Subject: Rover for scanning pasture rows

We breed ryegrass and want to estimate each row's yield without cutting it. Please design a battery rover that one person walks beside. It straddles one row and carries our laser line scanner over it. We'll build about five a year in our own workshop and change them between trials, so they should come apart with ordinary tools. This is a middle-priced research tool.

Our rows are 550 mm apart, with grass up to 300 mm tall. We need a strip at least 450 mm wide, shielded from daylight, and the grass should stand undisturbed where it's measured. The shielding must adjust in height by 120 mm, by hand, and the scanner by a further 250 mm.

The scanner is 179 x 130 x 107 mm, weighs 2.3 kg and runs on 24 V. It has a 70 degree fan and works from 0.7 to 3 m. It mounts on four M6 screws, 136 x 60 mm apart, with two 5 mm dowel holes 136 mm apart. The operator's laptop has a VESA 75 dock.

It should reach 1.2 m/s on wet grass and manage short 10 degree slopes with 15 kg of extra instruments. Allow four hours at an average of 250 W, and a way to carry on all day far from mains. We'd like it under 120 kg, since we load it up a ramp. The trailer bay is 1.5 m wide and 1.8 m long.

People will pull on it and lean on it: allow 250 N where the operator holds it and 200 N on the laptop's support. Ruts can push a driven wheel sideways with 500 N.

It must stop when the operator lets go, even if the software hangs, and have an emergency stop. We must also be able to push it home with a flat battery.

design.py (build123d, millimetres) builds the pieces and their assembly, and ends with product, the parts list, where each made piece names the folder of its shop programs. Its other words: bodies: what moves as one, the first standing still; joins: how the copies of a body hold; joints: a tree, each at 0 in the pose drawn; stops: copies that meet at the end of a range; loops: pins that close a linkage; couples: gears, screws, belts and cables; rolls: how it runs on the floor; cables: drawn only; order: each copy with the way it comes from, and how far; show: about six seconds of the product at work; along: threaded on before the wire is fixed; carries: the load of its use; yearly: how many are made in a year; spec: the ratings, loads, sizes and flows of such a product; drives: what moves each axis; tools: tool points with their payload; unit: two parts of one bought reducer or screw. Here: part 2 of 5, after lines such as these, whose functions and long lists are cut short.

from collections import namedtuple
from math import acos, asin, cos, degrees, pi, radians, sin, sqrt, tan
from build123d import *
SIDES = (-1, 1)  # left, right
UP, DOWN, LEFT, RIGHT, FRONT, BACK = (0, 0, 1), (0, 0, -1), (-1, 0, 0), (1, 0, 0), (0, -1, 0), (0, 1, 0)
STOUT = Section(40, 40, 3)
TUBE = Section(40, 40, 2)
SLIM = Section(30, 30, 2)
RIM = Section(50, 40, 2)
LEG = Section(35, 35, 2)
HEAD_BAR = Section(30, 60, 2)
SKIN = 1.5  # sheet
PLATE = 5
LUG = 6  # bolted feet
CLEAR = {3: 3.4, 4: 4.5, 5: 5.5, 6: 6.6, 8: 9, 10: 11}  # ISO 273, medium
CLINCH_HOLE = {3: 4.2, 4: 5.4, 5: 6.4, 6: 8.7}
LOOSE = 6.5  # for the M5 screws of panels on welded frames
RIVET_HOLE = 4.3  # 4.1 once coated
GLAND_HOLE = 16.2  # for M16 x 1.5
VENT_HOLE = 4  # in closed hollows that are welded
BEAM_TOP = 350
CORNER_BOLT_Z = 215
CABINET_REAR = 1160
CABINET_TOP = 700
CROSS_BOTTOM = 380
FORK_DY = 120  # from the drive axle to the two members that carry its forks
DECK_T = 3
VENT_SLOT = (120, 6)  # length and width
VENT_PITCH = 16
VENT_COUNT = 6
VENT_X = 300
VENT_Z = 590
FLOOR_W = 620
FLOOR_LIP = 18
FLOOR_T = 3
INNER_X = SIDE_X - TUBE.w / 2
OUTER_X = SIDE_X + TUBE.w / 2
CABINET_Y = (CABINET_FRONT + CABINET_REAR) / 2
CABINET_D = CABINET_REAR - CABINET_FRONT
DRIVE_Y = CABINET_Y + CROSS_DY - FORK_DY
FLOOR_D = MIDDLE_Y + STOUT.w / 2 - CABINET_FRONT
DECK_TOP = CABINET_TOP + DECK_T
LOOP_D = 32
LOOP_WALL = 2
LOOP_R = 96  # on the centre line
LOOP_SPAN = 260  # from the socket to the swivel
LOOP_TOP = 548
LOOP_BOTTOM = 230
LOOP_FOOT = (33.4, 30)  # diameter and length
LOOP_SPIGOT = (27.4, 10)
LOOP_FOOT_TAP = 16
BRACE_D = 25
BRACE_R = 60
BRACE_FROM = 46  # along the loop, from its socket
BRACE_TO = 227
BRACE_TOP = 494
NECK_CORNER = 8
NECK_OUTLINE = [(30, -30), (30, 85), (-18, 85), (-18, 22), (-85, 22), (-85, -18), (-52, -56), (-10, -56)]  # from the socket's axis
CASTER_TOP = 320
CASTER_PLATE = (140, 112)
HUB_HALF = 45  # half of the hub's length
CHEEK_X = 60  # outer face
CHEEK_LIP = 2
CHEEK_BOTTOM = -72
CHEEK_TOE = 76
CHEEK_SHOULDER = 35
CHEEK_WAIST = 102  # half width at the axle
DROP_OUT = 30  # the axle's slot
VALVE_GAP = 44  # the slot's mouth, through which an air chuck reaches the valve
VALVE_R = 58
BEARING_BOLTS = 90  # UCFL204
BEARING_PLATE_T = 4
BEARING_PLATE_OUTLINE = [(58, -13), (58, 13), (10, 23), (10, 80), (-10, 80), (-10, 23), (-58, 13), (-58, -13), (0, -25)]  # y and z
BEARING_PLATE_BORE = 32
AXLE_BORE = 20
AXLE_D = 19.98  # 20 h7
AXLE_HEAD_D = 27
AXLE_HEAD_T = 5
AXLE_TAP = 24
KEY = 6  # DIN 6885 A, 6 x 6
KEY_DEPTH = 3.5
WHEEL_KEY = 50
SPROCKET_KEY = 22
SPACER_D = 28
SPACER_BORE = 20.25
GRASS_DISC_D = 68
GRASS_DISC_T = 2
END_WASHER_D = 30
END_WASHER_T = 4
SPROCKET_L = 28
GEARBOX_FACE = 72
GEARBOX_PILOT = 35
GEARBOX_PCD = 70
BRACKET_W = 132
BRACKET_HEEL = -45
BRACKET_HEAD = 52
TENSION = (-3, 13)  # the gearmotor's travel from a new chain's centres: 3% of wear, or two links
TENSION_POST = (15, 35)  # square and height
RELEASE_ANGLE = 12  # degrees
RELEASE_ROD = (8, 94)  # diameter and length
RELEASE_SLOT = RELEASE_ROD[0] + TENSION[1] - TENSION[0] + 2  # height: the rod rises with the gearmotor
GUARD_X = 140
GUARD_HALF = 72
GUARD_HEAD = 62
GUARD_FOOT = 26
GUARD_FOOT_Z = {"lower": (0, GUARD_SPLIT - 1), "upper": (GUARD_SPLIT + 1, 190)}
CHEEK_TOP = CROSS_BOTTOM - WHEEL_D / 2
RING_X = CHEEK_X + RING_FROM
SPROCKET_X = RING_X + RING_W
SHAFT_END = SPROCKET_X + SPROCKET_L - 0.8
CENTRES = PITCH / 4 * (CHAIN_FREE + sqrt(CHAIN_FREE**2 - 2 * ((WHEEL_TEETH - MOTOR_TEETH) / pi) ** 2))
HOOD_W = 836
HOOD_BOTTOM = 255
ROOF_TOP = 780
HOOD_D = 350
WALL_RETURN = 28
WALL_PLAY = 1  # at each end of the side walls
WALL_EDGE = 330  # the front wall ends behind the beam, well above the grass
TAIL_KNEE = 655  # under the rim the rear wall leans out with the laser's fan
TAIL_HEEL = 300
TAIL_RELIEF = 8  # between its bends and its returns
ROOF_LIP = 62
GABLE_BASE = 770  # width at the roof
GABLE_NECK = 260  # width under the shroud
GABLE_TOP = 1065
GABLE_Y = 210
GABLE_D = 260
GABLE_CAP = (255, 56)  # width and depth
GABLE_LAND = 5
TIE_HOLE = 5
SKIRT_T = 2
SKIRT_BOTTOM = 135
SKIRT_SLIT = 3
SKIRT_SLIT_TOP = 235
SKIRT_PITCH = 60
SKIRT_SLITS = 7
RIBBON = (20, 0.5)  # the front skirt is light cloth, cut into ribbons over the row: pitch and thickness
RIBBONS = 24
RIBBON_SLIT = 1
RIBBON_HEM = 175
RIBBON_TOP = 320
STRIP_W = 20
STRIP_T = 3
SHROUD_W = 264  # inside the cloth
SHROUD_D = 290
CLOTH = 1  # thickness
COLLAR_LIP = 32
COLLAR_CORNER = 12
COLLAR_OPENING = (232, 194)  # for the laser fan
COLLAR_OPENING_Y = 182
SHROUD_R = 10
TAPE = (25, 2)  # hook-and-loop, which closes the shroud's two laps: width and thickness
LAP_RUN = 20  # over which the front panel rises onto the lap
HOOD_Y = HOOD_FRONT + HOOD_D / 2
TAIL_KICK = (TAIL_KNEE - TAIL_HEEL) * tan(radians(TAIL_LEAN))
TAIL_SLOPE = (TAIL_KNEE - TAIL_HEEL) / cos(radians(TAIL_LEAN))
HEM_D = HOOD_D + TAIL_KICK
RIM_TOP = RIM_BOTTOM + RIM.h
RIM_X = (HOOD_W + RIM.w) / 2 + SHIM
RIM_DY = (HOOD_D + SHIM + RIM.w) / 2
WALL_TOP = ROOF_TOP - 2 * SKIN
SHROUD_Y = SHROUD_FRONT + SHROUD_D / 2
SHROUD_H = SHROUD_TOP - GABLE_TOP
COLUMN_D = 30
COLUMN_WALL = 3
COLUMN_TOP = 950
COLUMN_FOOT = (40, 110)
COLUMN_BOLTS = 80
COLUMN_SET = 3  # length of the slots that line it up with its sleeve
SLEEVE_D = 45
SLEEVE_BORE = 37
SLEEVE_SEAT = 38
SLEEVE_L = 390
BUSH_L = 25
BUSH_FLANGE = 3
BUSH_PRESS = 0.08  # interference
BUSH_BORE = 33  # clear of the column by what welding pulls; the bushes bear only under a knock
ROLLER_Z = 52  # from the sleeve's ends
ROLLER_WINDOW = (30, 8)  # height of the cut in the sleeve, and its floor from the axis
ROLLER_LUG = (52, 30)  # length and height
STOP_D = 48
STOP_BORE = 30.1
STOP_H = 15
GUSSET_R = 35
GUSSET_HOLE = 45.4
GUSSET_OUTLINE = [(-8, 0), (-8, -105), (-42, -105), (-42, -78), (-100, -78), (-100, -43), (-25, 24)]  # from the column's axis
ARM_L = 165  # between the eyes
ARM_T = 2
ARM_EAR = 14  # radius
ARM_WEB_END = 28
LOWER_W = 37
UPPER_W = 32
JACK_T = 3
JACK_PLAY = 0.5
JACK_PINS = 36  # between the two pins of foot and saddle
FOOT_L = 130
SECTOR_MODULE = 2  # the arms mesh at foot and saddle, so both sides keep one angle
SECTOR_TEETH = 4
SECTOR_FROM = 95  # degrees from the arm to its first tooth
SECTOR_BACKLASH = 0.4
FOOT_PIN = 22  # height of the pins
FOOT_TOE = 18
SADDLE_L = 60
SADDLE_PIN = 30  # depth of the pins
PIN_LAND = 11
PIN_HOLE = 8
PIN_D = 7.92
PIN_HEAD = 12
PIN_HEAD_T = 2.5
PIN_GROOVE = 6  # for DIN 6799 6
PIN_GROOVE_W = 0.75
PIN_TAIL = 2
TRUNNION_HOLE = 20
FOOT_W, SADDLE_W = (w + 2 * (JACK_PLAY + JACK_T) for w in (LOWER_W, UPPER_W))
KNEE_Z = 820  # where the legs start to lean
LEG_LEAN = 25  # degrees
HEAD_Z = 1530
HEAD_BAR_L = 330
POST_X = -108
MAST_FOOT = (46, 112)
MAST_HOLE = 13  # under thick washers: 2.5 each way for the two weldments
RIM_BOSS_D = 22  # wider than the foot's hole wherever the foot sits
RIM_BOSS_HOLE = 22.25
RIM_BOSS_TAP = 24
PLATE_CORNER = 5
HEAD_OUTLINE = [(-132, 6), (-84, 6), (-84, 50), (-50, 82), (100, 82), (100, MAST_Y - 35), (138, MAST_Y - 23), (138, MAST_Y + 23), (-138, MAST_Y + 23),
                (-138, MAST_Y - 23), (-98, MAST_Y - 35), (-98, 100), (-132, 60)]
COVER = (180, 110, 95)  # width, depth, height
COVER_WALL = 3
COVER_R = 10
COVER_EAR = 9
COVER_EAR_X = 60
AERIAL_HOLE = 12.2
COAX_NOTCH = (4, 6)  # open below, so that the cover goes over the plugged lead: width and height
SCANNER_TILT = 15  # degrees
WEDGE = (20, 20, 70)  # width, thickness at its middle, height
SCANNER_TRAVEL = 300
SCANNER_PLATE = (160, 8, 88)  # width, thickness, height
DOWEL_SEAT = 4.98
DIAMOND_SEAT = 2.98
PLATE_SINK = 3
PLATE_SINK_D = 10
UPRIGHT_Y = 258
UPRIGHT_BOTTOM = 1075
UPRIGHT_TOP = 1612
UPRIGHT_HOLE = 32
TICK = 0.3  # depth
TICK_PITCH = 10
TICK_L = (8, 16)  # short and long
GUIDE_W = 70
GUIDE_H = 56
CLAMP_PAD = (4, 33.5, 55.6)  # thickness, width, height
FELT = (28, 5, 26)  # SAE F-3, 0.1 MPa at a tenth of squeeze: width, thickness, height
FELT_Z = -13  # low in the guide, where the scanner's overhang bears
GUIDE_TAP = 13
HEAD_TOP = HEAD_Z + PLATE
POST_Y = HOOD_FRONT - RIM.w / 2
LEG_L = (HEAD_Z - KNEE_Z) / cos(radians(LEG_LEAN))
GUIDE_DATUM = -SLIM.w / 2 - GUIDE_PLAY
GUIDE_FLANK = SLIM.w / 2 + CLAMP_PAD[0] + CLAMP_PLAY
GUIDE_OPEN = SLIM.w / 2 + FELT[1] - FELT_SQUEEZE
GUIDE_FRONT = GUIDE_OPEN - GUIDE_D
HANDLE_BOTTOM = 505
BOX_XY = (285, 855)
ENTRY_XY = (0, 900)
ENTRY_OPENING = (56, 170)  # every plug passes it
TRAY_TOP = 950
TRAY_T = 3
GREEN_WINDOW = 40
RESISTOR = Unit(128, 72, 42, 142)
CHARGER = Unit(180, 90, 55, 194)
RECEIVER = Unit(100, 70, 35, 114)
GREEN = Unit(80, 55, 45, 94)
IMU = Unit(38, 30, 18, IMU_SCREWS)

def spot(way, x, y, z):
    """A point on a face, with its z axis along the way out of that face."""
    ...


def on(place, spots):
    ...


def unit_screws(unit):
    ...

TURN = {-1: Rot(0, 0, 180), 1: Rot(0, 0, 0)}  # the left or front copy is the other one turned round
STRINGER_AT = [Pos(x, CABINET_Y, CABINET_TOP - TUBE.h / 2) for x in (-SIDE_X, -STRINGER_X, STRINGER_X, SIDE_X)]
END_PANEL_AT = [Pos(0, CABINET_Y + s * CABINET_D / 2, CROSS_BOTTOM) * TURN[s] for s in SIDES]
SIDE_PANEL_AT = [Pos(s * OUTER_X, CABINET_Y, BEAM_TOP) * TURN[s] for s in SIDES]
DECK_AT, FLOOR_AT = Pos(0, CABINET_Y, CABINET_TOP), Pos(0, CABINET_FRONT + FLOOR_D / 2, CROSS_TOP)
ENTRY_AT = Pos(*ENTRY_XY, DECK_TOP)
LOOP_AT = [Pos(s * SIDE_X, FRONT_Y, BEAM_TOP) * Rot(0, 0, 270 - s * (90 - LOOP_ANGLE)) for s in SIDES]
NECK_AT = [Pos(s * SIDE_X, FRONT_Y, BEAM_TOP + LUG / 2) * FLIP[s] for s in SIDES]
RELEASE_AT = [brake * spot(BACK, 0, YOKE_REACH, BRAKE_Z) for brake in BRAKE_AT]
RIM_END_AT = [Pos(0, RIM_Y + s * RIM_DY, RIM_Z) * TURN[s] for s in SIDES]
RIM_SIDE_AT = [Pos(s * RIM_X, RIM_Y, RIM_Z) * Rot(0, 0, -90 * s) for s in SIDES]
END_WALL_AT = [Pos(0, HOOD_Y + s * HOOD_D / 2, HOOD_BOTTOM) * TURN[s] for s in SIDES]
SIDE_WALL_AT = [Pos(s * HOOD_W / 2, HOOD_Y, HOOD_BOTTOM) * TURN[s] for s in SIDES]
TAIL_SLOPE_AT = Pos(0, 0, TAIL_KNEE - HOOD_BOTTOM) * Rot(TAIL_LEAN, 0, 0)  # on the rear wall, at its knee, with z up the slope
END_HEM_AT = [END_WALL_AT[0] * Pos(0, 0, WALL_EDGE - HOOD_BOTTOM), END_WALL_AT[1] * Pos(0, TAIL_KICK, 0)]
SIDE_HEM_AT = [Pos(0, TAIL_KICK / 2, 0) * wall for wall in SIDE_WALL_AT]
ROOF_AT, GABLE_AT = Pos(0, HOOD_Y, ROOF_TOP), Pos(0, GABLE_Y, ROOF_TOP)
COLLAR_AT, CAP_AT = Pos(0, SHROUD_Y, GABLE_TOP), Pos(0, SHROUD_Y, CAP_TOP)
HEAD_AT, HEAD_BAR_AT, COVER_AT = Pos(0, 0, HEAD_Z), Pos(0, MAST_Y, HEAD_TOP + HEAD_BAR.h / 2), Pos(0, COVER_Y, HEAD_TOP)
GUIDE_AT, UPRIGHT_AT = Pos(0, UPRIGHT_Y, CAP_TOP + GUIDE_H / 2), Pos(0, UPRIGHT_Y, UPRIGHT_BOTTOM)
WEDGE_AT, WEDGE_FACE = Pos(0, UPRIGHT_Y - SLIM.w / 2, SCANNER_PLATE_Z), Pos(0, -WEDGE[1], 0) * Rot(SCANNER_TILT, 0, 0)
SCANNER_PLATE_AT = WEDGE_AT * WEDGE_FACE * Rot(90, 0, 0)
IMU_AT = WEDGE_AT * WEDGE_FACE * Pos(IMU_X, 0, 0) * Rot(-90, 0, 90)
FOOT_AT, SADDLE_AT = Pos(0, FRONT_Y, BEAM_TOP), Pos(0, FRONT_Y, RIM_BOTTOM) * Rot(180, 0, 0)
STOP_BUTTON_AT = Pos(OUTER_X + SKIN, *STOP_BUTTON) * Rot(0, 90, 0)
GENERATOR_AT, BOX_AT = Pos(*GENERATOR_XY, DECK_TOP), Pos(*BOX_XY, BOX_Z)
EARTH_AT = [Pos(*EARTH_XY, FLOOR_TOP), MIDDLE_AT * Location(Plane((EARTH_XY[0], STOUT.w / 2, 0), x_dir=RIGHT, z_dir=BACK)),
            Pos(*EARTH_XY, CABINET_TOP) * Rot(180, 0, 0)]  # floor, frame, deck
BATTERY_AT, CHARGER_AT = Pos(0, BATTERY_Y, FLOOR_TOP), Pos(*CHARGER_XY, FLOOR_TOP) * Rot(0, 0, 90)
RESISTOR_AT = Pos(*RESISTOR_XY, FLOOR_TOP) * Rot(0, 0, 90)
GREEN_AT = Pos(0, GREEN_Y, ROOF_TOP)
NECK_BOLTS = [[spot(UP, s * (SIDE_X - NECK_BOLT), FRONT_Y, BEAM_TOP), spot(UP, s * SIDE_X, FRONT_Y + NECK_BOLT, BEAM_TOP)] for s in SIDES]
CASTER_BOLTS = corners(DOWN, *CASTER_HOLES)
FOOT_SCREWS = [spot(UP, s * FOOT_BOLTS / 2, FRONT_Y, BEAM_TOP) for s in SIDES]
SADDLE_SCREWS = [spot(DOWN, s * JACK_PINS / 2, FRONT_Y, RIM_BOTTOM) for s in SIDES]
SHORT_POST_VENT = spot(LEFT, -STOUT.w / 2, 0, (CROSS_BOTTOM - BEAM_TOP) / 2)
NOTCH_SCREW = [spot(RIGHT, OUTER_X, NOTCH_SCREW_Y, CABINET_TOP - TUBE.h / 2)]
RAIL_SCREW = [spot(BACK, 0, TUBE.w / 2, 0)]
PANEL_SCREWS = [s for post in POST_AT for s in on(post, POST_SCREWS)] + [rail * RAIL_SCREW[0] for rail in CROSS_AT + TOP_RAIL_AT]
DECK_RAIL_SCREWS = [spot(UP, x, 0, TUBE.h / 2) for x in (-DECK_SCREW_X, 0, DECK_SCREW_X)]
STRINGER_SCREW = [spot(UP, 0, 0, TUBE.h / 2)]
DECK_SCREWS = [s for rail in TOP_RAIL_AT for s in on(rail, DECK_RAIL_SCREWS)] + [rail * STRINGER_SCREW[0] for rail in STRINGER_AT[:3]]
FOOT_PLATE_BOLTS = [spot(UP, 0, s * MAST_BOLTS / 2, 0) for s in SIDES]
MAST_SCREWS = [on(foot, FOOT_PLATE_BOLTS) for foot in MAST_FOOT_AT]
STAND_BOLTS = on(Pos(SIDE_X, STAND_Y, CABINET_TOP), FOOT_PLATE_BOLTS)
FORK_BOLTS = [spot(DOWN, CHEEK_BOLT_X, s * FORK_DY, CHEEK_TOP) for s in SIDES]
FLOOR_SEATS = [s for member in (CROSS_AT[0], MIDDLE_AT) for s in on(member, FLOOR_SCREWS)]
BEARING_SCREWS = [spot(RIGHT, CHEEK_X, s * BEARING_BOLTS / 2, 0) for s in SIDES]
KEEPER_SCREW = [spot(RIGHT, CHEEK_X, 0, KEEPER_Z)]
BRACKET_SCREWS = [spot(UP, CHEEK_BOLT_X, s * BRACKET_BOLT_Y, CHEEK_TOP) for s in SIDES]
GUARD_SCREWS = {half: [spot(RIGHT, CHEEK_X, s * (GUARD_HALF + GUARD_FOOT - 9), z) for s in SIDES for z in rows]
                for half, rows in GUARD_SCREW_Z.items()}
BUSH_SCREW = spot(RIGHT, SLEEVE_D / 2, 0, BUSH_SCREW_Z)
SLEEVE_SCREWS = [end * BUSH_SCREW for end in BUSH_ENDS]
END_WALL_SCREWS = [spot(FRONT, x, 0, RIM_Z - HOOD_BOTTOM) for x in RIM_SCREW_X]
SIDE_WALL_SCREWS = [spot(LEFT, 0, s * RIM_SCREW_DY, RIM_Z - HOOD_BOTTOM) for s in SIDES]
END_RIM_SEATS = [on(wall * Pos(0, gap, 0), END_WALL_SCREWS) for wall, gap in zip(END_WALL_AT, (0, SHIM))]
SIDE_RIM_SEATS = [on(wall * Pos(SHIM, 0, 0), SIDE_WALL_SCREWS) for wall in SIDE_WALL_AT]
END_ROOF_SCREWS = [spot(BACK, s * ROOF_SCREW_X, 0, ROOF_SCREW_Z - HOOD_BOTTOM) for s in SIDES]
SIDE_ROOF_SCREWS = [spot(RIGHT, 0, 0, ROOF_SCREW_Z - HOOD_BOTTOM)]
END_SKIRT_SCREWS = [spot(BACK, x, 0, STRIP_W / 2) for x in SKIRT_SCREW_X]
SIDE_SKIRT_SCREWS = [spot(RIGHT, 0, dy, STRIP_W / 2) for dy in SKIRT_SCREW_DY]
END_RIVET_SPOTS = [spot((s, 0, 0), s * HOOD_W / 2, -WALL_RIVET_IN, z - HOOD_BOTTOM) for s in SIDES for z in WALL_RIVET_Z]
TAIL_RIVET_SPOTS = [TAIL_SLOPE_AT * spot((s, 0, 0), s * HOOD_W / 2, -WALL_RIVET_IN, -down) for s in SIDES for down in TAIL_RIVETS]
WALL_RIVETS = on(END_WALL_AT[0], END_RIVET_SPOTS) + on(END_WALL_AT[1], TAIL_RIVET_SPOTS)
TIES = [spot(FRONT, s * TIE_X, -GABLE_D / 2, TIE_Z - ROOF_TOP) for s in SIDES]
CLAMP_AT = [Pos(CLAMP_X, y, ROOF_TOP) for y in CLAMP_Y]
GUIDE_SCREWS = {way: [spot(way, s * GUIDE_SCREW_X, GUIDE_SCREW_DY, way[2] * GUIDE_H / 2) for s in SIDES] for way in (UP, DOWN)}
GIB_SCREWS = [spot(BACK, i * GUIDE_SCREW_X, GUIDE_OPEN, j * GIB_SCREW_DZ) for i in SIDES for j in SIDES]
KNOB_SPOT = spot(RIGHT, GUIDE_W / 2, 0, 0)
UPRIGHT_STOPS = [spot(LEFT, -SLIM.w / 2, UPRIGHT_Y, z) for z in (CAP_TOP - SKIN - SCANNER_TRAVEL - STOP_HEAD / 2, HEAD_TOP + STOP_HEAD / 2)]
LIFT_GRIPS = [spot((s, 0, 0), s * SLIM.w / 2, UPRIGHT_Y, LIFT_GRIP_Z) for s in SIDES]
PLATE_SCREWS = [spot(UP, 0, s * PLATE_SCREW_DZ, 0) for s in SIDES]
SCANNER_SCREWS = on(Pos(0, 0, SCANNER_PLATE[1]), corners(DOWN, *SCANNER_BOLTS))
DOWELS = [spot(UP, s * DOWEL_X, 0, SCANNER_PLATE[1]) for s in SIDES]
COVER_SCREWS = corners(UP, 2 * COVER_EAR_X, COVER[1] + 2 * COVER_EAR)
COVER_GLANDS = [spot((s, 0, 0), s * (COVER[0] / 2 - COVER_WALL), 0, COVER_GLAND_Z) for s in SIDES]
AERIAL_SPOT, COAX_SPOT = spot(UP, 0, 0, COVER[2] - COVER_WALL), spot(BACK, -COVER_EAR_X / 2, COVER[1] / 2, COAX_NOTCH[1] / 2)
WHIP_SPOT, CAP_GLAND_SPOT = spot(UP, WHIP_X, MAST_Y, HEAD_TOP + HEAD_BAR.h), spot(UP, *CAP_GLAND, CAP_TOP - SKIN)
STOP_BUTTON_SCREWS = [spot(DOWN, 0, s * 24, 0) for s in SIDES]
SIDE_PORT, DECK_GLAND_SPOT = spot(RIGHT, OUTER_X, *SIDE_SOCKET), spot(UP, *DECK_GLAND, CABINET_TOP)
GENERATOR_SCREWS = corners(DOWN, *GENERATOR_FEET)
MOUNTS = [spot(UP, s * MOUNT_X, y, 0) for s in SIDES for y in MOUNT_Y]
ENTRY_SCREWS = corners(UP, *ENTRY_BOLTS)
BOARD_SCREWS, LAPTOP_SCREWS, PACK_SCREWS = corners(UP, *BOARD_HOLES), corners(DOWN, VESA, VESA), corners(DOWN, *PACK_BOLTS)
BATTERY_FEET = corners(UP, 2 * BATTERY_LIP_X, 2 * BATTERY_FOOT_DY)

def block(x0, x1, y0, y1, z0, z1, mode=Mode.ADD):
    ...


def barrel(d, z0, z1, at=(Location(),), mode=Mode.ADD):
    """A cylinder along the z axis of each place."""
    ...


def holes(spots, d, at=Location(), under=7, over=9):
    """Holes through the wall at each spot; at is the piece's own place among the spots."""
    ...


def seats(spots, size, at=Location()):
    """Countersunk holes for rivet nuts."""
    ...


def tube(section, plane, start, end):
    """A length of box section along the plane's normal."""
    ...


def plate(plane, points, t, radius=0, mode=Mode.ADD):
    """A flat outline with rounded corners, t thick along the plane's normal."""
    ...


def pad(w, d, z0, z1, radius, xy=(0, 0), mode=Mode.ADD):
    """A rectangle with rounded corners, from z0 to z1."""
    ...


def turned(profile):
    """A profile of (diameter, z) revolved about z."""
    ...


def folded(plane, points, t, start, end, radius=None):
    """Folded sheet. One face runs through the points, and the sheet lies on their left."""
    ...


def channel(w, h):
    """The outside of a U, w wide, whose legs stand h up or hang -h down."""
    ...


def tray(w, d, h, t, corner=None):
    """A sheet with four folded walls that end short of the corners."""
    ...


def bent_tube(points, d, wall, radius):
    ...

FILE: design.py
def make_short_post():
    with BuildPart() as post:
        tube(STOUT, Plane.XY, 0, CROSS_BOTTOM - BEAM_TOP)
        holes([SHORT_POST_VENT], VENT_HOLE)
    return post.part


def make_top_rail():
    with BuildPart() as rail:
        tube(TUBE, Plane.YZ, -INNER_X, INNER_X)
        seats(DECK_RAIL_SCREWS + RAIL_SCREW, 5)
    return rail.part


STRINGER_L = CABINET_D - 2 * TUBE.w


def make_stringer():
    with BuildPart() as stringer:
        tube(TUBE, Plane.XZ, -STRINGER_L / 2, STRINGER_L / 2)
        seats(STRINGER_SCREW, 5)
    return stringer.part


def make_stand_stringer():
    with BuildPart() as stringer:
        tube(TUBE, Plane.XZ, -STRINGER_L / 2, STRINGER_L / 2)
        seats(STAND_BOLTS, 8, STRINGER_AT[3])
        seats(NOTCH_SCREW, 5, STRINGER_AT[3])
    return stringer.part


def make_front_panel():
    with BuildPart() as panel:
        plate(Plane.XZ, [(-OUTER_X, 0), (OUTER_X, 0), (OUTER_X, CABINET_TOP - CROSS_BOTTOM), (-OUTER_X, CABINET_TOP - CROSS_BOTTOM)], -SKIN, 2)
        holes(PANEL_SCREWS, LOOSE, END_PANEL_AT[1])
    return panel.part


def release_slot():
    """The ends of the right release's slot in the rear panel, where its rod meets them."""
    x, swing, r = RELEASE_AT[1].position.X, radians(RELEASE_ANGLE), RELEASE_ROD[0] / 2
    return x - (CABINET_REAR + SKIN - DRIVE_Y) * tan(swing) - r / cos(swing), x + r


def make_rear_panel():
    inner, outer = release_slot()
    height = RELEASE_AT[1].position.Z + sum(TENSION) / 2 - CROSS_BOTTOM
    with BuildPart() as panel:
        add(make_front_panel())
        with BuildSketch(Plane.XZ), Locations(*((s * VENT_X, VENT_Z - CROSS_BOTTOM) for s in SIDES)), GridLocations(0, VENT_PITCH, 1, VENT_COUNT):
            SlotOverall(*VENT_SLOT)
        extrude(amount=-SKIN, mode=Mode.SUBTRACT)
        with BuildSketch(Plane.XZ), Locations(*((s * (inner + outer) / 2, height) for s in SIDES)):
            RectangleRounded(outer - inner, RELEASE_SLOT, 2)
        extrude(amount=-SKIN, mode=Mode.SUBTRACT)
    return panel.part


def make_left_panel():
    with BuildPart() as panel:
        plate(Plane.YZ, [(-CABINET_D / 2, 0), (CABINET_D / 2, 0), (CABINET_D / 2, CABINET_TOP - BEAM_TOP), (-CABINET_D / 2, CABINET_TOP - BEAM_TOP)],
              SKIN, 2)
        holes(PANEL_SCREWS, LOOSE, SIDE_PANEL_AT[1])
    return panel.part


def make_right_panel():
    """Notched, so that it comes off past the handle."""
    with BuildPart() as panel:
        add(make_left_panel())
        block(0, SKIN, -CABINET_D / 2, TUBE.w + 2 - CABINET_D / 2, HANDLE_BOTTOM - BEAM_TOP, CABINET_TOP - BEAM_TOP, Mode.SUBTRACT)
        holes(NOTCH_SCREW, LOOSE, SIDE_PANEL_AT[1])
        holes(on(STOP_BUTTON_AT, STOP_BUTTON_SCREWS), CLEAR[4], SIDE_PANEL_AT[1])
        holes([SIDE_PORT, STOP_BUTTON_AT], GLAND_HOLE, SIDE_PANEL_AT[1])
    return panel.part


def make_deck():
    with BuildPart() as deck:
        pad(2 * (OUTER_X + SKIN), CABINET_D + 2 * SKIN, 0, DECK_T, 3)
        pad(*ENTRY_OPENING, 0, DECK_T, 3, (ENTRY_XY[0], ENTRY_XY[1] - CABINET_Y), Mode.SUBTRACT)
        holes([EARTH_AT[2], *on(ENTRY_AT, ENTRY_SCREWS)], CLINCH_HOLE[5], DECK_AT)
        holes(DECK_SCREWS, LOOSE, DECK_AT)
        holes(on(Pos(*BOX_XY, DECK_TOP), MOUNTS), CLEAR[5], DECK_AT)
        holes(on(GENERATOR_AT, GENERATOR_SCREWS), CLEAR[6], DECK_AT)
        holes(STAND_BOLTS, CLEAR[8], DECK_AT)
        holes([DECK_GLAND_SPOT], GLAND_HOLE, DECK_AT)
    return deck.part


def make_cabinet_floor():
    with BuildPart() as floor:
        folded(Plane.XZ, channel(FLOOR_W + 2 * FLOOR_T, FLOOR_LIP), FLOOR_T, -FLOOR_D / 2, FLOOR_D / 2)
        holes(FLOOR_SEATS, LOOSE, FLOOR_AT)
        holes(on(BATTERY_AT, PACK_SCREWS), CLEAR[6], FLOOR_AT)
        holes([*on(BATTERY_AT, BATTERY_FEET), EARTH_AT[0]], CLINCH_HOLE[5], FLOOR_AT)
        holes(on(CHARGER_AT, unit_screws(CHARGER)) + on(RESISTOR_AT, unit_screws(RESISTOR)), CLINCH_HOLE[4], FLOOR_AT)
    return floor.part


# ================================================================ goosenecks
LOOP_PATH = [(0, 0, LOOP_BOTTOM - BEAM_TOP), (0, 0, LOOP_TOP - BEAM_TOP), (LOOP_SPAN, 0, LOOP_TOP - BEAM_TOP),
             (LOOP_SPAN, 0, CASTER_TOP + LUG - BEAM_TOP)]
BRACE_PATH = [(BRACE_FROM, 0, LUG), (BRACE_FROM, 0, BRACE_TOP - BEAM_TOP), (BRACE_TO, 0, BRACE_TOP - BEAM_TOP),
              (BRACE_TO, 0, CASTER_TOP + LUG - BEAM_TOP)]


def make_loop():
    with BuildPart() as loop:
        bent_tube(LOOP_PATH, LOOP_D, LOOP_WALL, LOOP_R)
    return loop.part


LOOP_FOOT_PROFILE = [(LOOP_SPIGOT[0] - 2, LOOP_SPIGOT[1]), (LOOP_SPIGOT[0], LOOP_SPIGOT[1] - 1), (LOOP_SPIGOT[0], 0), (LOOP_FOOT[0], 0),
                     (LOOP_FOOT[0], 1 - LOOP_FOOT[1]), (LOOP_FOOT[0] - 2, -LOOP_FOOT[1])]
LOOP_FOOT_SCREW = spot(FRONT, 0, -LOOP_FOOT[0] / 2, CORNER_BOLT_Z - LOOP_BOTTOM)


def make_loop_foot():
    """The solid end of the loop, which one screw draws against the socket's wall."""
    with BuildPart() as foot:
        headed_pin(LOOP_FOOT_PROFILE)
        holes([LOOP_FOOT_SCREW], 8, under=LOOP_FOOT_TAP)
        holes([LOOP_FOOT_SCREW], 6.8, under=LOOP_FOOT_TAP + 3)
    return foot.part


def make_brace_loop():
    with BuildPart() as loop:
        bent_tube(BRACE_PATH, BRACE_D, LOOP_WALL, BRACE_R)
    return loop.part


def make_neck_plate():
    with BuildPart() as neck:
        plate(Plane.XY.offset(-LUG / 2), NECK_OUTLINE, LUG, NECK_CORNER)
        holes([Location()], LOOP_D + 0.4)
        holes(NECK_BOLTS[1], CLEAR[8], NECK_AT[1])
        holes([LOOP_AT[1] * Pos(BRACE_FROM, 0, 0)], LUG, NECK_AT[1])  # vents the brace
    return neck.part


def make_caster_seat():
    with BuildPart() as seat:
        pad(*CASTER_PLATE, 0, LUG, NECK_CORNER)
        holes(CASTER_BOLTS, CLEAR[10])
        holes([Location()], LUG)  # vents the loop
    return seat.part


# ================================================================ drive units
def make_fork_cheek():
    """Its three slots are open below: with the keeper screws out and the bearings' bolts slack, the wheel drops out with axle and bearings.

    It is anodised, since the bolts would settle into paint."""
    half, web = FORK_DY + STOUT.w / 2, Plane.YZ.offset(CHEEK_X - PLATE)
    with BuildPart() as cheek:
        folded(Plane.XZ, [(CHEEK_X, CHEEK_BOTTOM), (CHEEK_X, CHEEK_TOP), (CHEEK_LIP, CHEEK_TOP)], PLATE, -half, half)
        for s in SIDES:
            waste = [(s * CHEEK_TOE, CHEEK_BOTTOM), (s * half, CHEEK_BOTTOM), (s * half, CHEEK_TOP - CHEEK_SHOULDER), (s * CHEEK_WAIST, 0)]
            plate(web, waste, PLATE, mode=Mode.SUBTRACT)
        with BuildSketch(web):
            for y, width in ((0, DROP_OUT), *((s * BEARING_BOLTS / 2, CLEAR[10]) for s in SIDES)):
                with Locations((y, CHEEK_BOTTOM)):
                    SlotCenterToCenter(-2 * CHEEK_BOTTOM, width, rotation=90)
            with Locations((0, -VALVE_R - VALVE_GAP / 2)):
                SlotCenterToCenter(VALVE_GAP, VALVE_GAP, rotation=90)
        extrude(amount=PLATE, mode=Mode.SUBTRACT)
        holes(FORK_BOLTS, CLEAR[8])
        holes(KEEPER_SCREW, CLEAR[6])
        holes(BRACKET_SCREWS, CLINCH_HOLE[6])
        holes(GUARD_SCREWS["lower"] + GUARD_SCREWS["upper"], CLINCH_HOLE[5])
    return cheek.part


def make_bearing_plate():
    """Bridges the cheek's slots under the lock nuts, so that each bolt's 25 kN bears on the cheek with 110 MPa.

    The keeper screw ties it to a closed hole in the cheek, so that the axle can't slide down its slots."""
    with BuildPart() as backing:
        plate(Plane.YZ.offset(CHEEK_X - PLATE - BEARING_PLATE_T), BEARING_PLATE_OUTLINE, BEARING_PLATE_T, PLATE_CORNER)
        holes([spot(RIGHT, CHEEK_X, 0, 0)], BEARING_PLATE_BORE, under=2 * PLATE)
        holes(BEARING_SCREWS, CLEAR[10], under=2 * PLATE)
        holes(KEEPER_SCREW, CLINCH_HOLE[6], under=2 * PLATE)
    return backing.part


def make_motor_bracket():
    """Its slots let the gearmotor rise to tension the chain. It is plated, since the bolts would settle into paint."""
    low, high = TENSION
    with BuildPart() as bracket:
        folded(Plane.XZ, [(BRACKET_HEEL, CHEEK_TOP), (GEARBOX_FACE + PLATE, CHEEK_TOP), (GEARBOX_FACE + PLATE, CENTRES + BRACKET_HEAD)], PLATE,
               -BRACKET_W / 2, BRACKET_W / 2)
        holes([TURN[s] * screw for s in SIDES for screw in BRACKET_SCREWS], CLEAR[6])
        with BuildSketch(Plane.YZ.offset(GEARBOX_FACE)), Locations((0, CENTRES + (low + high) / 2)):
            SlotCenterToCenter(high - low, GEARBOX_PILOT + 1, rotation=90)
            with PolarLocations(GEARBOX_PCD / 2, 4, start_angle=45, rotate=False):
                SlotCenterToCenter(high - low, CLEAR[6], rotation=90)
        extrude(amount=PLATE, mode=Mode.SUBTRACT)
    return bracket.part


TENSION_TAP = spot(UP, 0, 0, TENSION_POST[1])


def make_tension_post():
    """Its bolt jacks the gearbox up, and carries the chain's pull."""
    side, height = TENSION_POST
    with BuildPart() as post:
        block(-side / 2, side / 2, -side / 2, side / 2, 0, height)
        holes([TENSION_TAP], 8, under=height)
    return post.part


def chain_guard(half):
    """One half of the guard: three walls, one closed end and two feet."""
    gap = 2 * SKIN + 0.5
    edge = CHEEK_X + gap  # where the walls end beside the feet
    if half == "lower":
        seam, far = GUARD_FOOT_Z[half][1], CHEEK_BOTTOM
        span, end = (far + gap, seam), [(edge, far), (GUARD_X, far), (GUARD_X, seam)]
    else:
        seam, far = GUARD_FOOT_Z[half][0], CENTRES + GUARD_HEAD
        span, end = (seam, far - gap), [(GUARD_X, seam), (GUARD_X, far), (edge, far)]
    with BuildPart() as guard:
        folded(Plane.XY, [(edge, -GUARD_HALF), (GUARD_X, -GUARD_HALF), (GUARD_X, GUARD_HALF), (edge, GUARD_HALF)], SKIN, *span)
        folded(Plane.XZ, end, SKIN, gap - GUARD_HALF, GUARD_HALF - gap)
        for s in SIDES:
            foot = [(CHEEK_X, s * (GUARD_HALF + GUARD_FOOT)), (CHEEK_X, s * (GUARD_HALF - SKIN)), (edge, s * (GUARD_HALF - SKIN))]
            folded(Plane.XY, foot[::s], SKIN, *GUARD_FOOT_Z[half])
        holes(GUARD_SCREWS[half], CLEAR[5])
    return guard.part


def make_lower_guard():
    return chain_guard("lower")


def make_upper_guard():
    return chain_guard("upper")


AXLE_L = SPROCKET_X + SHAFT_END
KEY_SEATS = [(SPROCKET_X, WHEEL_KEY), (2 * SPROCKET_X + SPROCKET_L / 2 - 0.5, SPROCKET_KEY)]  # middle from the axle's shoulder, length
KEY_FLOOR = AXLE_BORE / 2 - KEY_DEPTH
AXLE_PROFILE = [(AXLE_D - 2, AXLE_L), (AXLE_D, AXLE_L - 1), (AXLE_D, 0), (AXLE_HEAD_D, 0), (AXLE_HEAD_D, -AXLE_HEAD_T)]


def make_axle():
    with BuildPart() as axle:
        turned([(0, AXLE_L), *AXLE_PROFILE, (0, -AXLE_HEAD_T)])
        barrel(8, AXLE_L - AXLE_TAP, AXLE_L, mode=Mode.SUBTRACT)
        barrel(6.8, AXLE_L - AXLE_TAP - 4, AXLE_L, mode=Mode.SUBTRACT)
        with BuildSketch(Plane.YZ.offset(KEY_FLOOR)):
            for middle, length in KEY_SEATS:
                with Locations((0, middle)):
                    SlotOverall(length, KEY, rotation=90)
        extrude(amount=KEY, mode=Mode.SUBTRACT)
    return axle.part


def ring_profile(outside, bore, length, edge):
    """A ring with its four edges broken."""
    return [(bore, edge), (bore + 2 * edge, 0), (outside - 2 * edge, 0), (outside, edge),
            (outside, length - edge), (outside - 2 * edge, length), (bore + 2 * edge, length), (bore, length - edge)]


SPACER_PROFILE = ring_profile(SPACER_D, SPACER_BORE, RING_X - HUB_HALF - GRASS_DISC_T, 0.3)


def make_axle_spacer():
    with BuildPart() as spacer:
        turned(SPACER_PROFILE)
    return spacer.part


def make_grass_disc():
    """Keeps grass from winding into the bearing."""
    with BuildPart() as disc:
        barrel(GRASS_DISC_D, 0, GRASS_DISC_T)
        holes([Location()], SPACER_BORE)
    return disc.part


def make_end_washer():
    with BuildPart() as washer:
        barrel(END_WASHER_D, 0, END_WASHER_T)
        holes([Location()], CLEAR[8])
    return washer.part


# ================================================================ guide columns
COLUMN_L = COLUMN_TOP - BEAM_TOP - LUG


def make_column():
    with BuildPart() as column:
        barrel(COLUMN_D, 0, COLUMN_L)
        barrel(COLUMN_D - 2 * COLUMN_WALL, 0, COLUMN_L, mode=Mode.SUBTRACT)
    return column.part


def make_column_foot():
    """Foot and backing plate: bolted right through the rail, they bear on its two webs."""
    with BuildPart() as foot:
        pad(*COLUMN_FOOT, 0, LUG, PLATE_CORNER)
        with BuildSketch(), GridLocations(0, COLUMN_BOLTS, 1, 2):
            SlotCenterToCenter(COLUMN_SET, CLEAR[8])
        extrude(amount=LUG, mode=Mode.SUBTRACT)
    return foot.part


SEAT_PROFILE = [(SLEEVE_SEAT + 1, 0), (SLEEVE_SEAT, 0.5), (SLEEVE_SEAT, BUSH_L + 2), (SLEEVE_BORE, BUSH_L + 2.5)]


def make_sleeve():
    with BuildPart() as sleeve:
        turned([(SLEEVE_D, SLEEVE_L), (SLEEVE_D, 0), *SEAT_PROFILE, *((d, SLEEVE_L - z) for d, z in reversed(SEAT_PROFILE))])
        holes(SLEEVE_SCREWS, 4)
        height, floor = ROLLER_WINDOW
        for s, z in ((1, ROLLER_Z), (-1, SLEEVE_L - ROLLER_Z)):
            block(-SLEEVE_D, SLEEVE_D, s * floor, s * SLEEVE_D, z - height / 2, z + height / 2, Mode.SUBTRACT)
    return sleeve.part


def make_roller_lug():
    """About the roller's stud; its tail lies along the sleeve's flank."""
    length, height = ROLLER_LUG
    with BuildPart() as lug:
        pad(length, height, -PLATE, 0, PLATE_CORNER, ((height - length) / 2, 0))
        holes([Location()], CLEAR[8] - 0.6)
    return lug.part


BUSH_D = SLEEVE_SEAT + BUSH_PRESS
BUSH_OUTSIDE = [(BUSH_D - 1, BUSH_L), (BUSH_D, BUSH_L - 1), (BUSH_D, 0), (SLEEVE_D, 0), (SLEEVE_D, -BUSH_FLANGE)]
BUSH_INSIDE = [(BUSH_BORE + 2, BUSH_L), (BUSH_BORE, BUSH_L - 1), (BUSH_BORE, 0.3 - BUSH_FLANGE), (BUSH_BORE + 0.6, -BUSH_FLANGE)]


def make_bush():
    with BuildPart() as bush:
        turned(BUSH_OUTSIDE + BUSH_INSIDE[::-1])
        holes([BUSH_SCREW], CLEAR[4], under=SLEEVE_D / 2)
    return bush.part


STOP_PROFILE = ring_profile(STOP_D, STOP_BORE, STOP_H, 0.5)
STOP_SCREW = spot(RIGHT, STOP_D / 2, 0, STOP_H / 2)


def make_stop_collar():
    with BuildPart() as collar:
        turned(STOP_PROFILE)
        holes([STOP_SCREW], 6, under=STOP_D / 2)
    return collar.part


def make_gusset():
    with BuildPart() as gusset:
        plate(Plane.XY.offset(-PLATE / 2), GUSSET_OUTLINE, PLATE, PLATE_CORNER)
        barrel(2 * GUSSET_R, -PLATE / 2, PLATE / 2)
        holes([Location()], GUSSET_HOLE)
    return gusset.part


# ================================================================ hood
def rim_rail(length):
    """A rail along x, mitred at both ends, with its long side toward +y; length is along its middle."""
    tube(RIM, Plane.YZ, -length, length)
    for s in SIDES:
        split(bisect_by=Plane((s * length / 2, 0, 0), z_dir=(s, -1, 0)), keep=Keep.BOTTOM)


def make_rear_rim():
    with BuildPart() as rail:
        rim_rail(2 * RIM_X)
        seats(END_RIM_SEATS[1], 5, RIM_END_AT[1])
    return rail.part


def make_front_rim():
    with BuildPart() as rail:
        add(make_rear_rim())
        seats(SADDLE_SCREWS, 5, RIM_END_AT[0])
        holes(MAST_SCREWS[2], RIM_BOSS_HOLE, RIM_END_AT[0], under=RIM.h)
    return rail.part


def make_right_rim():
    with BuildPart() as rail:
        rim_rail(2 * RIM_DY)
        seats(SIDE_RIM_SEATS[1], 5, RIM_SIDE_AT[1])
        holes(MAST_SCREWS[1], RIM_BOSS_HOLE, RIM_SIDE_AT[1], under=RIM.h)
    return rail.part


def make_left_rim():
    with BuildPart() as rail:
        add(make_right_rim())
        mirror(about=Plane.YZ, mode=Mode.REPLACE)
    return rail.part


def make_rim_boss():
    """Welded into both walls of the rail and dressed flush. The mast's foot is clamped on its face, with 65 MPa at 16 kN."""
    with BuildPart() as boss:
        barrel(RIM_BOSS_D, -RIM.h, 0)
        holes([Location()], 8, under=RIM_BOSS_TAP)
        holes([Location()], 6.8, under=RIM_BOSS_TAP + 3)
    return boss.part


WALL_W = HOOD_W - 2 * SKIN  # between the side walls
TAIL_PROFILE = [(TAIL_KICK, 0), (TAIL_KICK, TAIL_HEEL - HOOD_BOTTOM), (0, TAIL_KNEE - HOOD_BOTTOM), (0, WALL_TOP - HOOD_BOTTOM)]


def make_end_wall():
    with BuildPart() as wall:
        folded(Plane.XY, channel(WALL_W, -WALL_RETURN), SKIN, WALL_EDGE - HOOD_BOTTOM, WALL_TOP - HOOD_BOTTOM)
        holes(END_WALL_SCREWS, LOOSE)
        holes(END_ROOF_SCREWS, CLINCH_HOLE[5], under=2 * SKIN)
        holes(on(END_HEM_AT[0], END_SKIRT_SCREWS), CLINCH_HOLE[5], END_WALL_AT[0], under=2 * SKIN)
        holes(END_RIVET_SPOTS, RIVET_HOLE)
    return wall.part

def make_tail_wall():
    """Leans out between the columns, so that the fan clears it at every height of the scanner."""
    half = WALL_W / 2 - 2 * SKIN - 0.5
    with BuildPart() as wall:
        folded(Plane.YZ, TAIL_PROFILE, SKIN, -half, half)
        folded(Plane(TAIL_SLOPE_AT), channel(WALL_W, -WALL_RETURN), SKIN, TAIL_RELIEF - TAIL_SLOPE, -TAIL_RELIEF)
        block(-WALL_W / 2, WALL_W / 2, -SKIN, 0, TAIL_KNEE + TAIL_RELIEF - HOOD_BOTTOM, WALL_TOP - HOOD_BOTTOM)
        block(-WALL_W / 2, WALL_W / 2, TAIL_KICK - SKIN, TAIL_KICK, 0, TAIL_HEEL - TAIL_RELIEF - HOOD_BOTTOM)
        holes(END_WALL_SCREWS, LOOSE)
        holes(END_ROOF_SCREWS, CLINCH_HOLE[5], under=2 * SKIN)
        holes(on(END_HEM_AT[1], END_SKIRT_SCREWS), CLINCH_HOLE[5], END_WALL_AT[1], under=2 * SKIN)
        holes(TAIL_RIVET_SPOTS, RIVET_HOLE)
    return wall.part


def make_side_wall():
    half = HOOD_D / 2 - WALL_PLAY
    with BuildPart() as wall:
        plate(Plane.YZ.offset(-SKIN), [(-half, 0), *((half + y, z) for y, z in TAIL_PROFILE), (-half, WALL_TOP - HOOD_BOTTOM)], SKIN)
        holes(SIDE_WALL_SCREWS, LOOSE)
        holes(SIDE_ROOF_SCREWS, CLINCH_HOLE[5])
        holes(on(SIDE_HEM_AT[1], SIDE_SKIRT_SCREWS), CLINCH_HOLE[5], SIDE_WALL_AT[1])
        holes(WALL_RIVETS, RIVET_HOLE, SIDE_WALL_AT[1])
    return wall.part


def make_roof():
    """Its lips are free at the corners, and spring over the walls."""
    with BuildPart() as roof:
        tray(HOOD_W + 2 * SKIN, HOOD_D + 2 * SKIN, -ROOF_LIP, SKIN)
        pad(GABLE_BASE - 4 * GABLE_LAND, GABLE_D - 2 * GABLE_LAND, -SKIN, 0, 5, (0, GABLE_Y - HOOD_Y), Mode.SUBTRACT)
        holes([s for wall in END_WALL_AT for s in on(wall, END_ROOF_SCREWS)] + [wall * SIDE_ROOF_SCREWS[0] for wall in SIDE_WALL_AT], CLEAR[5],
              ROOF_AT)
        holes(on(GREEN_AT, unit_screws(GREEN)), CLINCH_HOLE[4], ROOF_AT)
        holes([GREEN_AT], GREEN_WINDOW, ROOF_AT)
        holes(CLAMP_AT, TIE_HOLE, ROOF_AT)
    return roof.part


def make_gable_half():
    """One upright face and one slope; two of them close the fan of the laser."""
    height, bend = GABLE_TOP - ROOF_TOP, 2 * SKIN
    rise = Vector((GABLE_NECK - GABLE_BASE) / 2, 0, height).normalized()
    out = Vector(rise.Z, 0, -rise.X)
    inset = bend / out.X  # from the slope to the start of its bend, measured level
    slope = Plane((GABLE_BASE / 2 - inset, -GABLE_D / 2, 0), x_dir=out, z_dir=rise)
    with BuildPart() as gable:
        plate(Plane.XZ.offset(GABLE_D / 2),
              [(-GABLE_BASE / 2, 0), (GABLE_BASE / 2 - inset, 0), (GABLE_NECK / 2 - inset, height), (-GABLE_NECK / 2, height)], -SKIN)
        folded(slope, [(-0.5, 0), (bend, 0), (bend, GABLE_D - SKIN)], SKIN, 0.5, (height - bend * out.Z) / rise.Z)
        holes(TIES, TIE_HOLE)
    return gable.part


def make_gable_cap():
    """Closes the gable's top behind the shroud."""
    with BuildPart() as cap:
        pad(*GABLE_CAP, 0, SKIN, 2 * SKIN)
    return cap.part


def shroud_tray(lip, play):
    """The rim that the shroud is strapped to, notched round the mast's post."""
    tray(SHROUD_W, SHROUD_D, lip, SKIN, COLLAR_CORNER)
    block(-SHROUD_W, POST_X + TUBE.w / 2 + play, -SHROUD_D, POST_Y + TUBE.w / 2 + play - SHROUD_Y, -COLLAR_LIP, COLLAR_LIP, Mode.SUBTRACT)


def make_shroud_collar():
    with BuildPart() as collar:
        shroud_tray(COLLAR_LIP, 2)
        pad(*COLLAR_OPENING, 0, SKIN, 5, (0, COLLAR_OPENING_Y - SHROUD_Y), Mode.SUBTRACT)
    return collar.part


def make_shroud_cap():
    with BuildPart() as cap:
        shroud_tray(-COLLAR_LIP, 0)
        pad(UPRIGHT_HOLE, UPRIGHT_HOLE, -SKIN, 0, 1, (0, UPRIGHT_Y - SHROUD_Y), Mode.SUBTRACT)
        holes(on(GUIDE_AT, GUIDE_SCREWS[DOWN]), CLEAR[5], CAP_AT)
        holes([CAP_GLAND_SPOT], GLAND_HOLE, CAP_AT)
    return cap.part


LAP_X = SHROUD_W / 2 + CLOTH + TAPE[1]  # the front panel's inside, on the lap


def make_shroud_front():
    """A flat panel of coated cloth, wrapped round collar and cap; it laps the back panel at both sides."""
    x, y, lap = SHROUD_W / 2, SHROUD_D / 2, TAPE[0] / 2
    side = [(LAP_X, lap), (LAP_X, -lap - 2), (x, -lap - 2 - LAP_RUN), (x, -y)]
    with BuildPart() as shroud:
        folded(Plane.XY, side + [(-u, v) for u, v in reversed(side)], CLOTH, 0, SHROUD_H, SHROUD_R)
    return shroud.part


def make_shroud_back():
    x, y, lap = SHROUD_W / 2, SHROUD_D / 2, TAPE[0] / 2
    with BuildPart() as shroud:
        folded(Plane.XY, [(-x, -lap), (-x, y), (x, y), (x, -lap)], CLOTH, 0, SHROUD_H, SHROUD_R)
    return shroud.part


def make_end_skirt():
    """Over the row it is shorter, and cut into ribbons of under a gram, which the grass lifts."""
    (pitch, t), bottom, hem = RIBBON, SKIRT_BOTTOM - WALL_EDGE, RIBBON_HEM - WALL_EDGE
    row = (RIBBONS * pitch + RIBBON_SLIT) / 2
    with BuildPart() as skirt:
        block(-HOOD_W / 2 - SKIRT_T, HOOD_W / 2 + SKIRT_T, 0, t, bottom, STRIP_W)
        block(-row, row, 0, t, bottom, hem, Mode.SUBTRACT)
        holes(END_SKIRT_SCREWS, CLEAR[5])
        with BuildSketch(Plane.XZ), Locations((0, hem)), GridLocations(pitch, 0, RIBBONS + 1, 1):
            SlotOverall(2 * (RIBBON_TOP - RIBBON_HEM), RIBBON_SLIT, rotation=90)
        extrude(amount=-t, mode=Mode.SUBTRACT)
    return skirt.part


def make_tail_skirt():
    """Slit in the middle, where the grass row passes."""
    with BuildPart() as skirt:
        block(-HOOD_W / 2 - SKIRT_T, HOOD_W / 2 + SKIRT_T, 0, SKIRT_T, SKIRT_BOTTOM - HOOD_BOTTOM, STRIP_W)
        holes(END_SKIRT_SCREWS, CLEAR[5])
        with BuildSketch(Plane.XZ), Locations((0, SKIRT_BOTTOM - HOOD_BOTTOM)), GridLocations(SKIRT_PITCH, 0, SKIRT_SLITS, 1):
            SlotOverall(2 * (SKIRT_SLIT_TOP - SKIRT_BOTTOM), SKIRT_SLIT, rotation=90)
        extrude(amount=-SKIRT_T, mode=Mode.SUBTRACT)
    return skirt.part


def make_side_skirt():
    with BuildPart() as skirt:
        block(0, SKIRT_T, -HEM_D / 2, HEM_D / 2, SKIRT_BOTTOM - HOOD_BOTTOM, STRIP_W)
        holes(SIDE_SKIRT_SCREWS, CLEAR[5])
    return skirt.part


def make_end_strip():
    with BuildPart() as strip:
        block(-HOOD_W / 2, HOOD_W / 2, 0, STRIP_T, 0, STRIP_W)
        holes(END_SKIRT_SCREWS, CLEAR[5])
    return strip.part


def make_side_strip():
    with BuildPart() as strip:
        block(SKIRT_T, SKIRT_T + STRIP_T, -HEM_D / 2, HEM_D / 2, 0, STRIP_W)
        holes(SIDE_SKIRT_SCREWS, CLEAR[5])
    return strip.part


# ================================================================ mast
def make_foot_plate():
    with BuildPart() as foot:
        pad(*MAST_FOOT, 0, LUG, PLATE_CORNER)
        holes(FOOT_PLATE_BOLTS, MAST_HOLE)
        holes([Location()], LUG)  # vents and drains the tube
    return foot.part


STUB_L, MAST_POST_L, STAND_L = KNEE_Z - RIM_TOP - LUG, HEAD_Z - RIM_TOP - LUG, TRAY_TOP - TRAY_T - SLIM.h - DECK_TOP - LUG


def mitre(z, angle, keep):
    """Cuts an upright tube at z, rising toward +x by the angle."""
    split(bisect_by=Plane((0, 0, z), z_dir=(-sin(radians(angle)), 0, cos(radians(angle)))), keep=keep)


def make_mast_stub():
    with BuildPart() as stub:
        tube(LEG, Plane.XY, 0, 2 * STUB_L)
        mitre(STUB_L, LEG_LEAN / 2, Keep.BOTTOM)
    return stub.part


def make_mast_leg():
    with BuildPart() as leg:
        tube(LEG, Plane.XY, -LEG.w, LEG_L + LEG.w)
        mitre(0, -LEG_LEAN / 2, Keep.TOP)
        mitre(LEG_L, -LEG_LEAN, Keep.BOTTOM)
    return leg.part


def make_mast_post():
    with BuildPart() as post:
        tube(TUBE, Plane.XY, 0, MAST_POST_L)
    return post.part


def make_head_plate():
    with BuildPart() as head:
        plate(Plane.XY, HEAD_OUTLINE, PLATE, PLATE_CORNER)
        pad(UPRIGHT_HOLE, UPRIGHT_HOLE, 0, PLATE, 1, (0, UPRIGHT_Y), Mode.SUBTRACT)
        holes(on(GUIDE_AT, GUIDE_SCREWS[UP]), CLEAR[5], HEAD_AT)
        holes(on(COVER_AT, COVER_SCREWS + unit_screws(RECEIVER)), 4, HEAD_AT)
    return head.part


def make_head_bar():
    with BuildPart() as bar:
        tube(HEAD_BAR, Plane.YZ, -HEAD_BAR_L / 2, HEAD_BAR_L / 2)
        seats([WHIP_SPOT], 8, HEAD_BAR_AT)
    return bar.part


def make_head_cover():
    w, d, h = COVER
    with BuildPart() as cover:
        pad(w, d, 0, h, COVER_R)
        fillet(cover.edges().group_by(Axis.Z)[-1], COVER_R / 2)
        for s in SIDES:
            pad(2 * COVER_EAR, d + 4 * COVER_EAR, 0, PLATE, COVER_EAR / 2, (s * COVER_EAR_X, 0))
        pad(w - 2 * COVER_WALL, d - 2 * COVER_WALL, 0, h - COVER_WALL, COVER_R - COVER_WALL, mode=Mode.SUBTRACT)
        holes(COVER_SCREWS, CLEAR[4])
        holes(COVER_GLANDS, GLAND_HOLE + 0.2)
        holes([AERIAL_SPOT], AERIAL_HOLE + 0.2)
        pad(COAX_NOTCH[0], 4 * COVER_WALL, 0, COAX_NOTCH[1], 1, tuple(COAX_SPOT.position)[:2], Mode.SUBTRACT)
    return cover.part


def make_guide_block():
    with BuildPart() as guide:
        block(-GUIDE_W / 2, GUIDE_W / 2, GUIDE_FRONT, GUIDE_OPEN, -GUIDE_H / 2, GUIDE_H / 2)
        block(GUIDE_DATUM, GUIDE_FLANK, GUIDE_DATUM, GUIDE_OPEN, -GUIDE_H / 2, GUIDE_H / 2, Mode.SUBTRACT)
        screws = GUIDE_SCREWS[UP] + GUIDE_SCREWS[DOWN] + GIB_SCREWS
        holes(screws, 5, under=GUIDE_TAP)
        holes(screws, 4.2, under=GUIDE_TAP + 3)
        holes([KNOB_SPOT], 8, under=GUIDE_W / 2)
    return guide.part


def make_gib():
    with BuildPart() as gib:
        block(-GUIDE_W / 2, GUIDE_W / 2, GUIDE_OPEN, GUIDE_OPEN + PLATE, 1 - GUIDE_H / 2, GUIDE_H / 2 - 1)
        holes(GIB_SCREWS, CLEAR[5])
    return gib.part


def make_gib_felt():
    """Presses the upright with 70 N; the drag of 45 N holds the 30 N carriage when the knob is slack."""
    w, t, h = FELT
    with BuildPart() as felt:
        block(-w / 2, w / 2, GUIDE_OPEN - t, GUIDE_OPEN, FELT_Z - h / 2, FELT_Z + h / 2)
    return felt.part


def make_clamp_pad():
    """Spreads the knob's force to the upright's corners. Head plate and cap keep it in the slot."""
    t, w, h = CLAMP_PAD
    middle = (GUIDE_DATUM + GUIDE_OPEN) / 2
    with BuildPart() as shoe:
        block(SLIM.w / 2, SLIM.w / 2 + t, middle - w / 2, middle + w / 2, -GUIDE_H / 2, h - GUIDE_H / 2)
    return shoe.part


# The ticks are read against the top of the head plate; every fifth is long.
TICKS = [(HEAD_TOP - UPRIGHT_BOTTOM - k * TICK_PITCH, TICK_L[k % 5 == 0]) for k in range(SCANNER_TRAVEL // TICK_PITCH + 1)]


def make_upright():
    with BuildPart() as upright:
        tube(SLIM, Plane.XY, 0, UPRIGHT_TOP - UPRIGHT_BOTTOM)
        seats(UPRIGHT_STOPS + LIFT_GRIPS, 5, UPRIGHT_AT)
        with BuildSketch(Plane.XZ.offset(-SLIM.w / 2)):
            for z, length in TICKS:
                with Locations((0, z)):
                    SlotOverall(length, 1)
        extrude(amount=TICK, mode=Mode.SUBTRACT)
    return upright.part


WEDGE_SCREWS = on(WEDGE_FACE * Rot(90, 0, 0), PLATE_SCREWS)


def make_scanner_wedge():
    w, t, h = WEDGE
    rise = h / 2 * tan(radians(SCANNER_TILT))
    with BuildPart() as wedge:
        plate(Plane.YZ.offset(-w / 2), [(0, -h / 2), (0, h / 2), (-t - rise, h / 2), (rise - t, -h / 2)], w)
        holes(WEDGE_SCREWS, 5, under=2 * t)
    return wedge.part


def make_scanner_plate():
    w, t, h = SCANNER_PLATE
    with BuildPart() as carrier:
        pad(w, h, 0, t, PLATE_CORNER)
        holes(SCANNER_SCREWS, CLEAR[6])
        holes(DOWELS[:1], DOWEL_SEAT, under=t)
        holes(DOWELS[1:], DIAMOND_SEAT, under=t)
        holes(on(IMU_AT, unit_screws(IMU)), 4, SCANNER_PLATE_AT, under=t)
        with Locations(*on(Pos(0, 0, t), PLATE_SCREWS)):
            CounterBoreHole(CLEAR[5] / 2, PLATE_SINK_D / 2, PLATE_SINK)
    return carrier.part


# ================================================================ scissor jack
SECTOR_PITCH = 360 * SECTOR_MODULE / JACK_PINS  # degrees from tooth to tooth


def sector(first):
    """Involute teeth of 20 degrees about the origin, the first at that angle."""
    pitch, pressure = JACK_PINS / 2, radians(20)
    root, base, tip = pitch - 1.25 * SECTOR_MODULE, pitch * cos(pressure), pitch + SECTOR_MODULE

    def at(radius, angle):
        return Vector(radius, 0).rotate(Axis.Z, angle)

    def half(radius):
        roll = acos(min(base / radius, 1))
        return degrees((pi * SECTOR_MODULE - SECTOR_BACKLASH) / 4 / pitch + tan(pressure) - pressure - tan(roll) + roll)

    middles = [first + k * SECTOR_PITCH for k in range(SECTOR_TEETH)]
    with BuildLine() as outline:
        for middle in middles:
            for s in SIDES:
                Line(*(at(r, middle + s * half(r)) for r in (root, base)))
                ThreePointArc(*(at(r, middle + s * half(r)) for r in (base, pitch, tip)))
            Line(*(at(tip, middle + s * half(tip)) for s in SIDES))
        for a, b in zip(middles, middles[1:]):
            Line(at(root, a + half(root)), at(root, b - half(root)))
        Polyline(at(root, middles[0] - half(root)), (0, 0), at(root, middles[-1] + half(root)))
    return Face(outline.wire())


def jack_arm(width):
    """A channel along x with round ears: the pin's hole at the origin, the trunnion's at the far end.

    The sectors of its two sides lie half a tooth apart, so that it meshes with a copy turned round."""
    with BuildPart() as arm:
        folded(Plane.YZ.shift_origin((0, 0, -ARM_EAR - 2 * ARM_T)), channel(width, 2 * (ARM_EAR + ARM_T)), ARM_T, ARM_WEB_END, ARM_L - ARM_WEB_END)
        for k, side in enumerate((width / 2 - ARM_T, -width / 2)):
            with BuildSketch(Plane.XZ.offset(side)):
                with Locations((ARM_L / 2, 0)):
                    SlotCenterToCenter(ARM_L, 2 * ARM_EAR)
                add(sector(SECTOR_FROM + k * SECTOR_PITCH / 2))
            extrude(amount=ARM_T, dir=FRONT)
        holes([spot(BACK, 0, 0, 0)], PIN_HOLE, under=width, over=width)
        holes([spot(BACK, ARM_L, 0, 0)], TRUNNION_HOLE, under=width, over=width)
    return arm.part


def make_lower_arm():
    return jack_arm(LOWER_W)


def make_upper_arm():
    return jack_arm(UPPER_W)


def make_jack_foot():
    height = FOOT_PIN + PIN_LAND
    with BuildPart() as foot:
        folded(Plane.YZ, channel(FOOT_W, height), JACK_T, -FOOT_L / 2, FOOT_L / 2)
        for s in SIDES:
            waste = [(s * FOOT_L / 2, FOOT_TOE), (s * FOOT_L / 2, height), (s * (JACK_PINS / 2 + PIN_LAND), height)]
            plate(Plane.XZ.offset(-FOOT_W), waste, 2 * FOOT_W, mode=Mode.SUBTRACT)
        holes([spot(BACK, s * JACK_PINS / 2, 0, FOOT_PIN) for s in SIDES], PIN_HOLE, under=FOOT_W, over=FOOT_W)
        holes(FOOT_SCREWS, CLEAR[5], FOOT_AT)
    return foot.part


def make_jack_saddle():
    with BuildPart() as saddle:
        folded(Plane.YZ, channel(SADDLE_W, SADDLE_PIN + PIN_LAND), JACK_T, -SADDLE_L / 2, SADDLE_L / 2)
        fillet(saddle.edges().filter_by(Axis.Y).group_by(Axis.Z)[-1], PIN_LAND)
        holes([spot(BACK, s * JACK_PINS / 2, 0, SADDLE_PIN) for s in SIDES], PIN_HOLE, under=SADDLE_W, over=SADDLE_W)
        holes(SADDLE_SCREWS, CLEAR[5], SADDLE_AT)
    return saddle.part


def pin_profile(d, head, grip, groove, groove_w):
    """A headed pin from its tip to its head, whose shoulder is at z = 0; the clip's groove begins at grip."""
    tip = grip + groove_w + PIN_TAIL
    return [(d - 1, tip), (d, tip - 0.5), (d, grip + groove_w), (groove, grip + groove_w), (groove, grip), (d, grip), (d, 0), (head, 0),
            (head, -PIN_HEAD_T)]


FOOT_PIN_PROFILE, SADDLE_PIN_PROFILE = (pin_profile(PIN_D, PIN_HEAD, w + JACK_PLAY, PIN_GROOVE, PIN_GROOVE_W) for w in (FOOT_W, SADDLE_W))
TRUNNION_HALF = (LOWER_W + JACK_PLAY) / 2
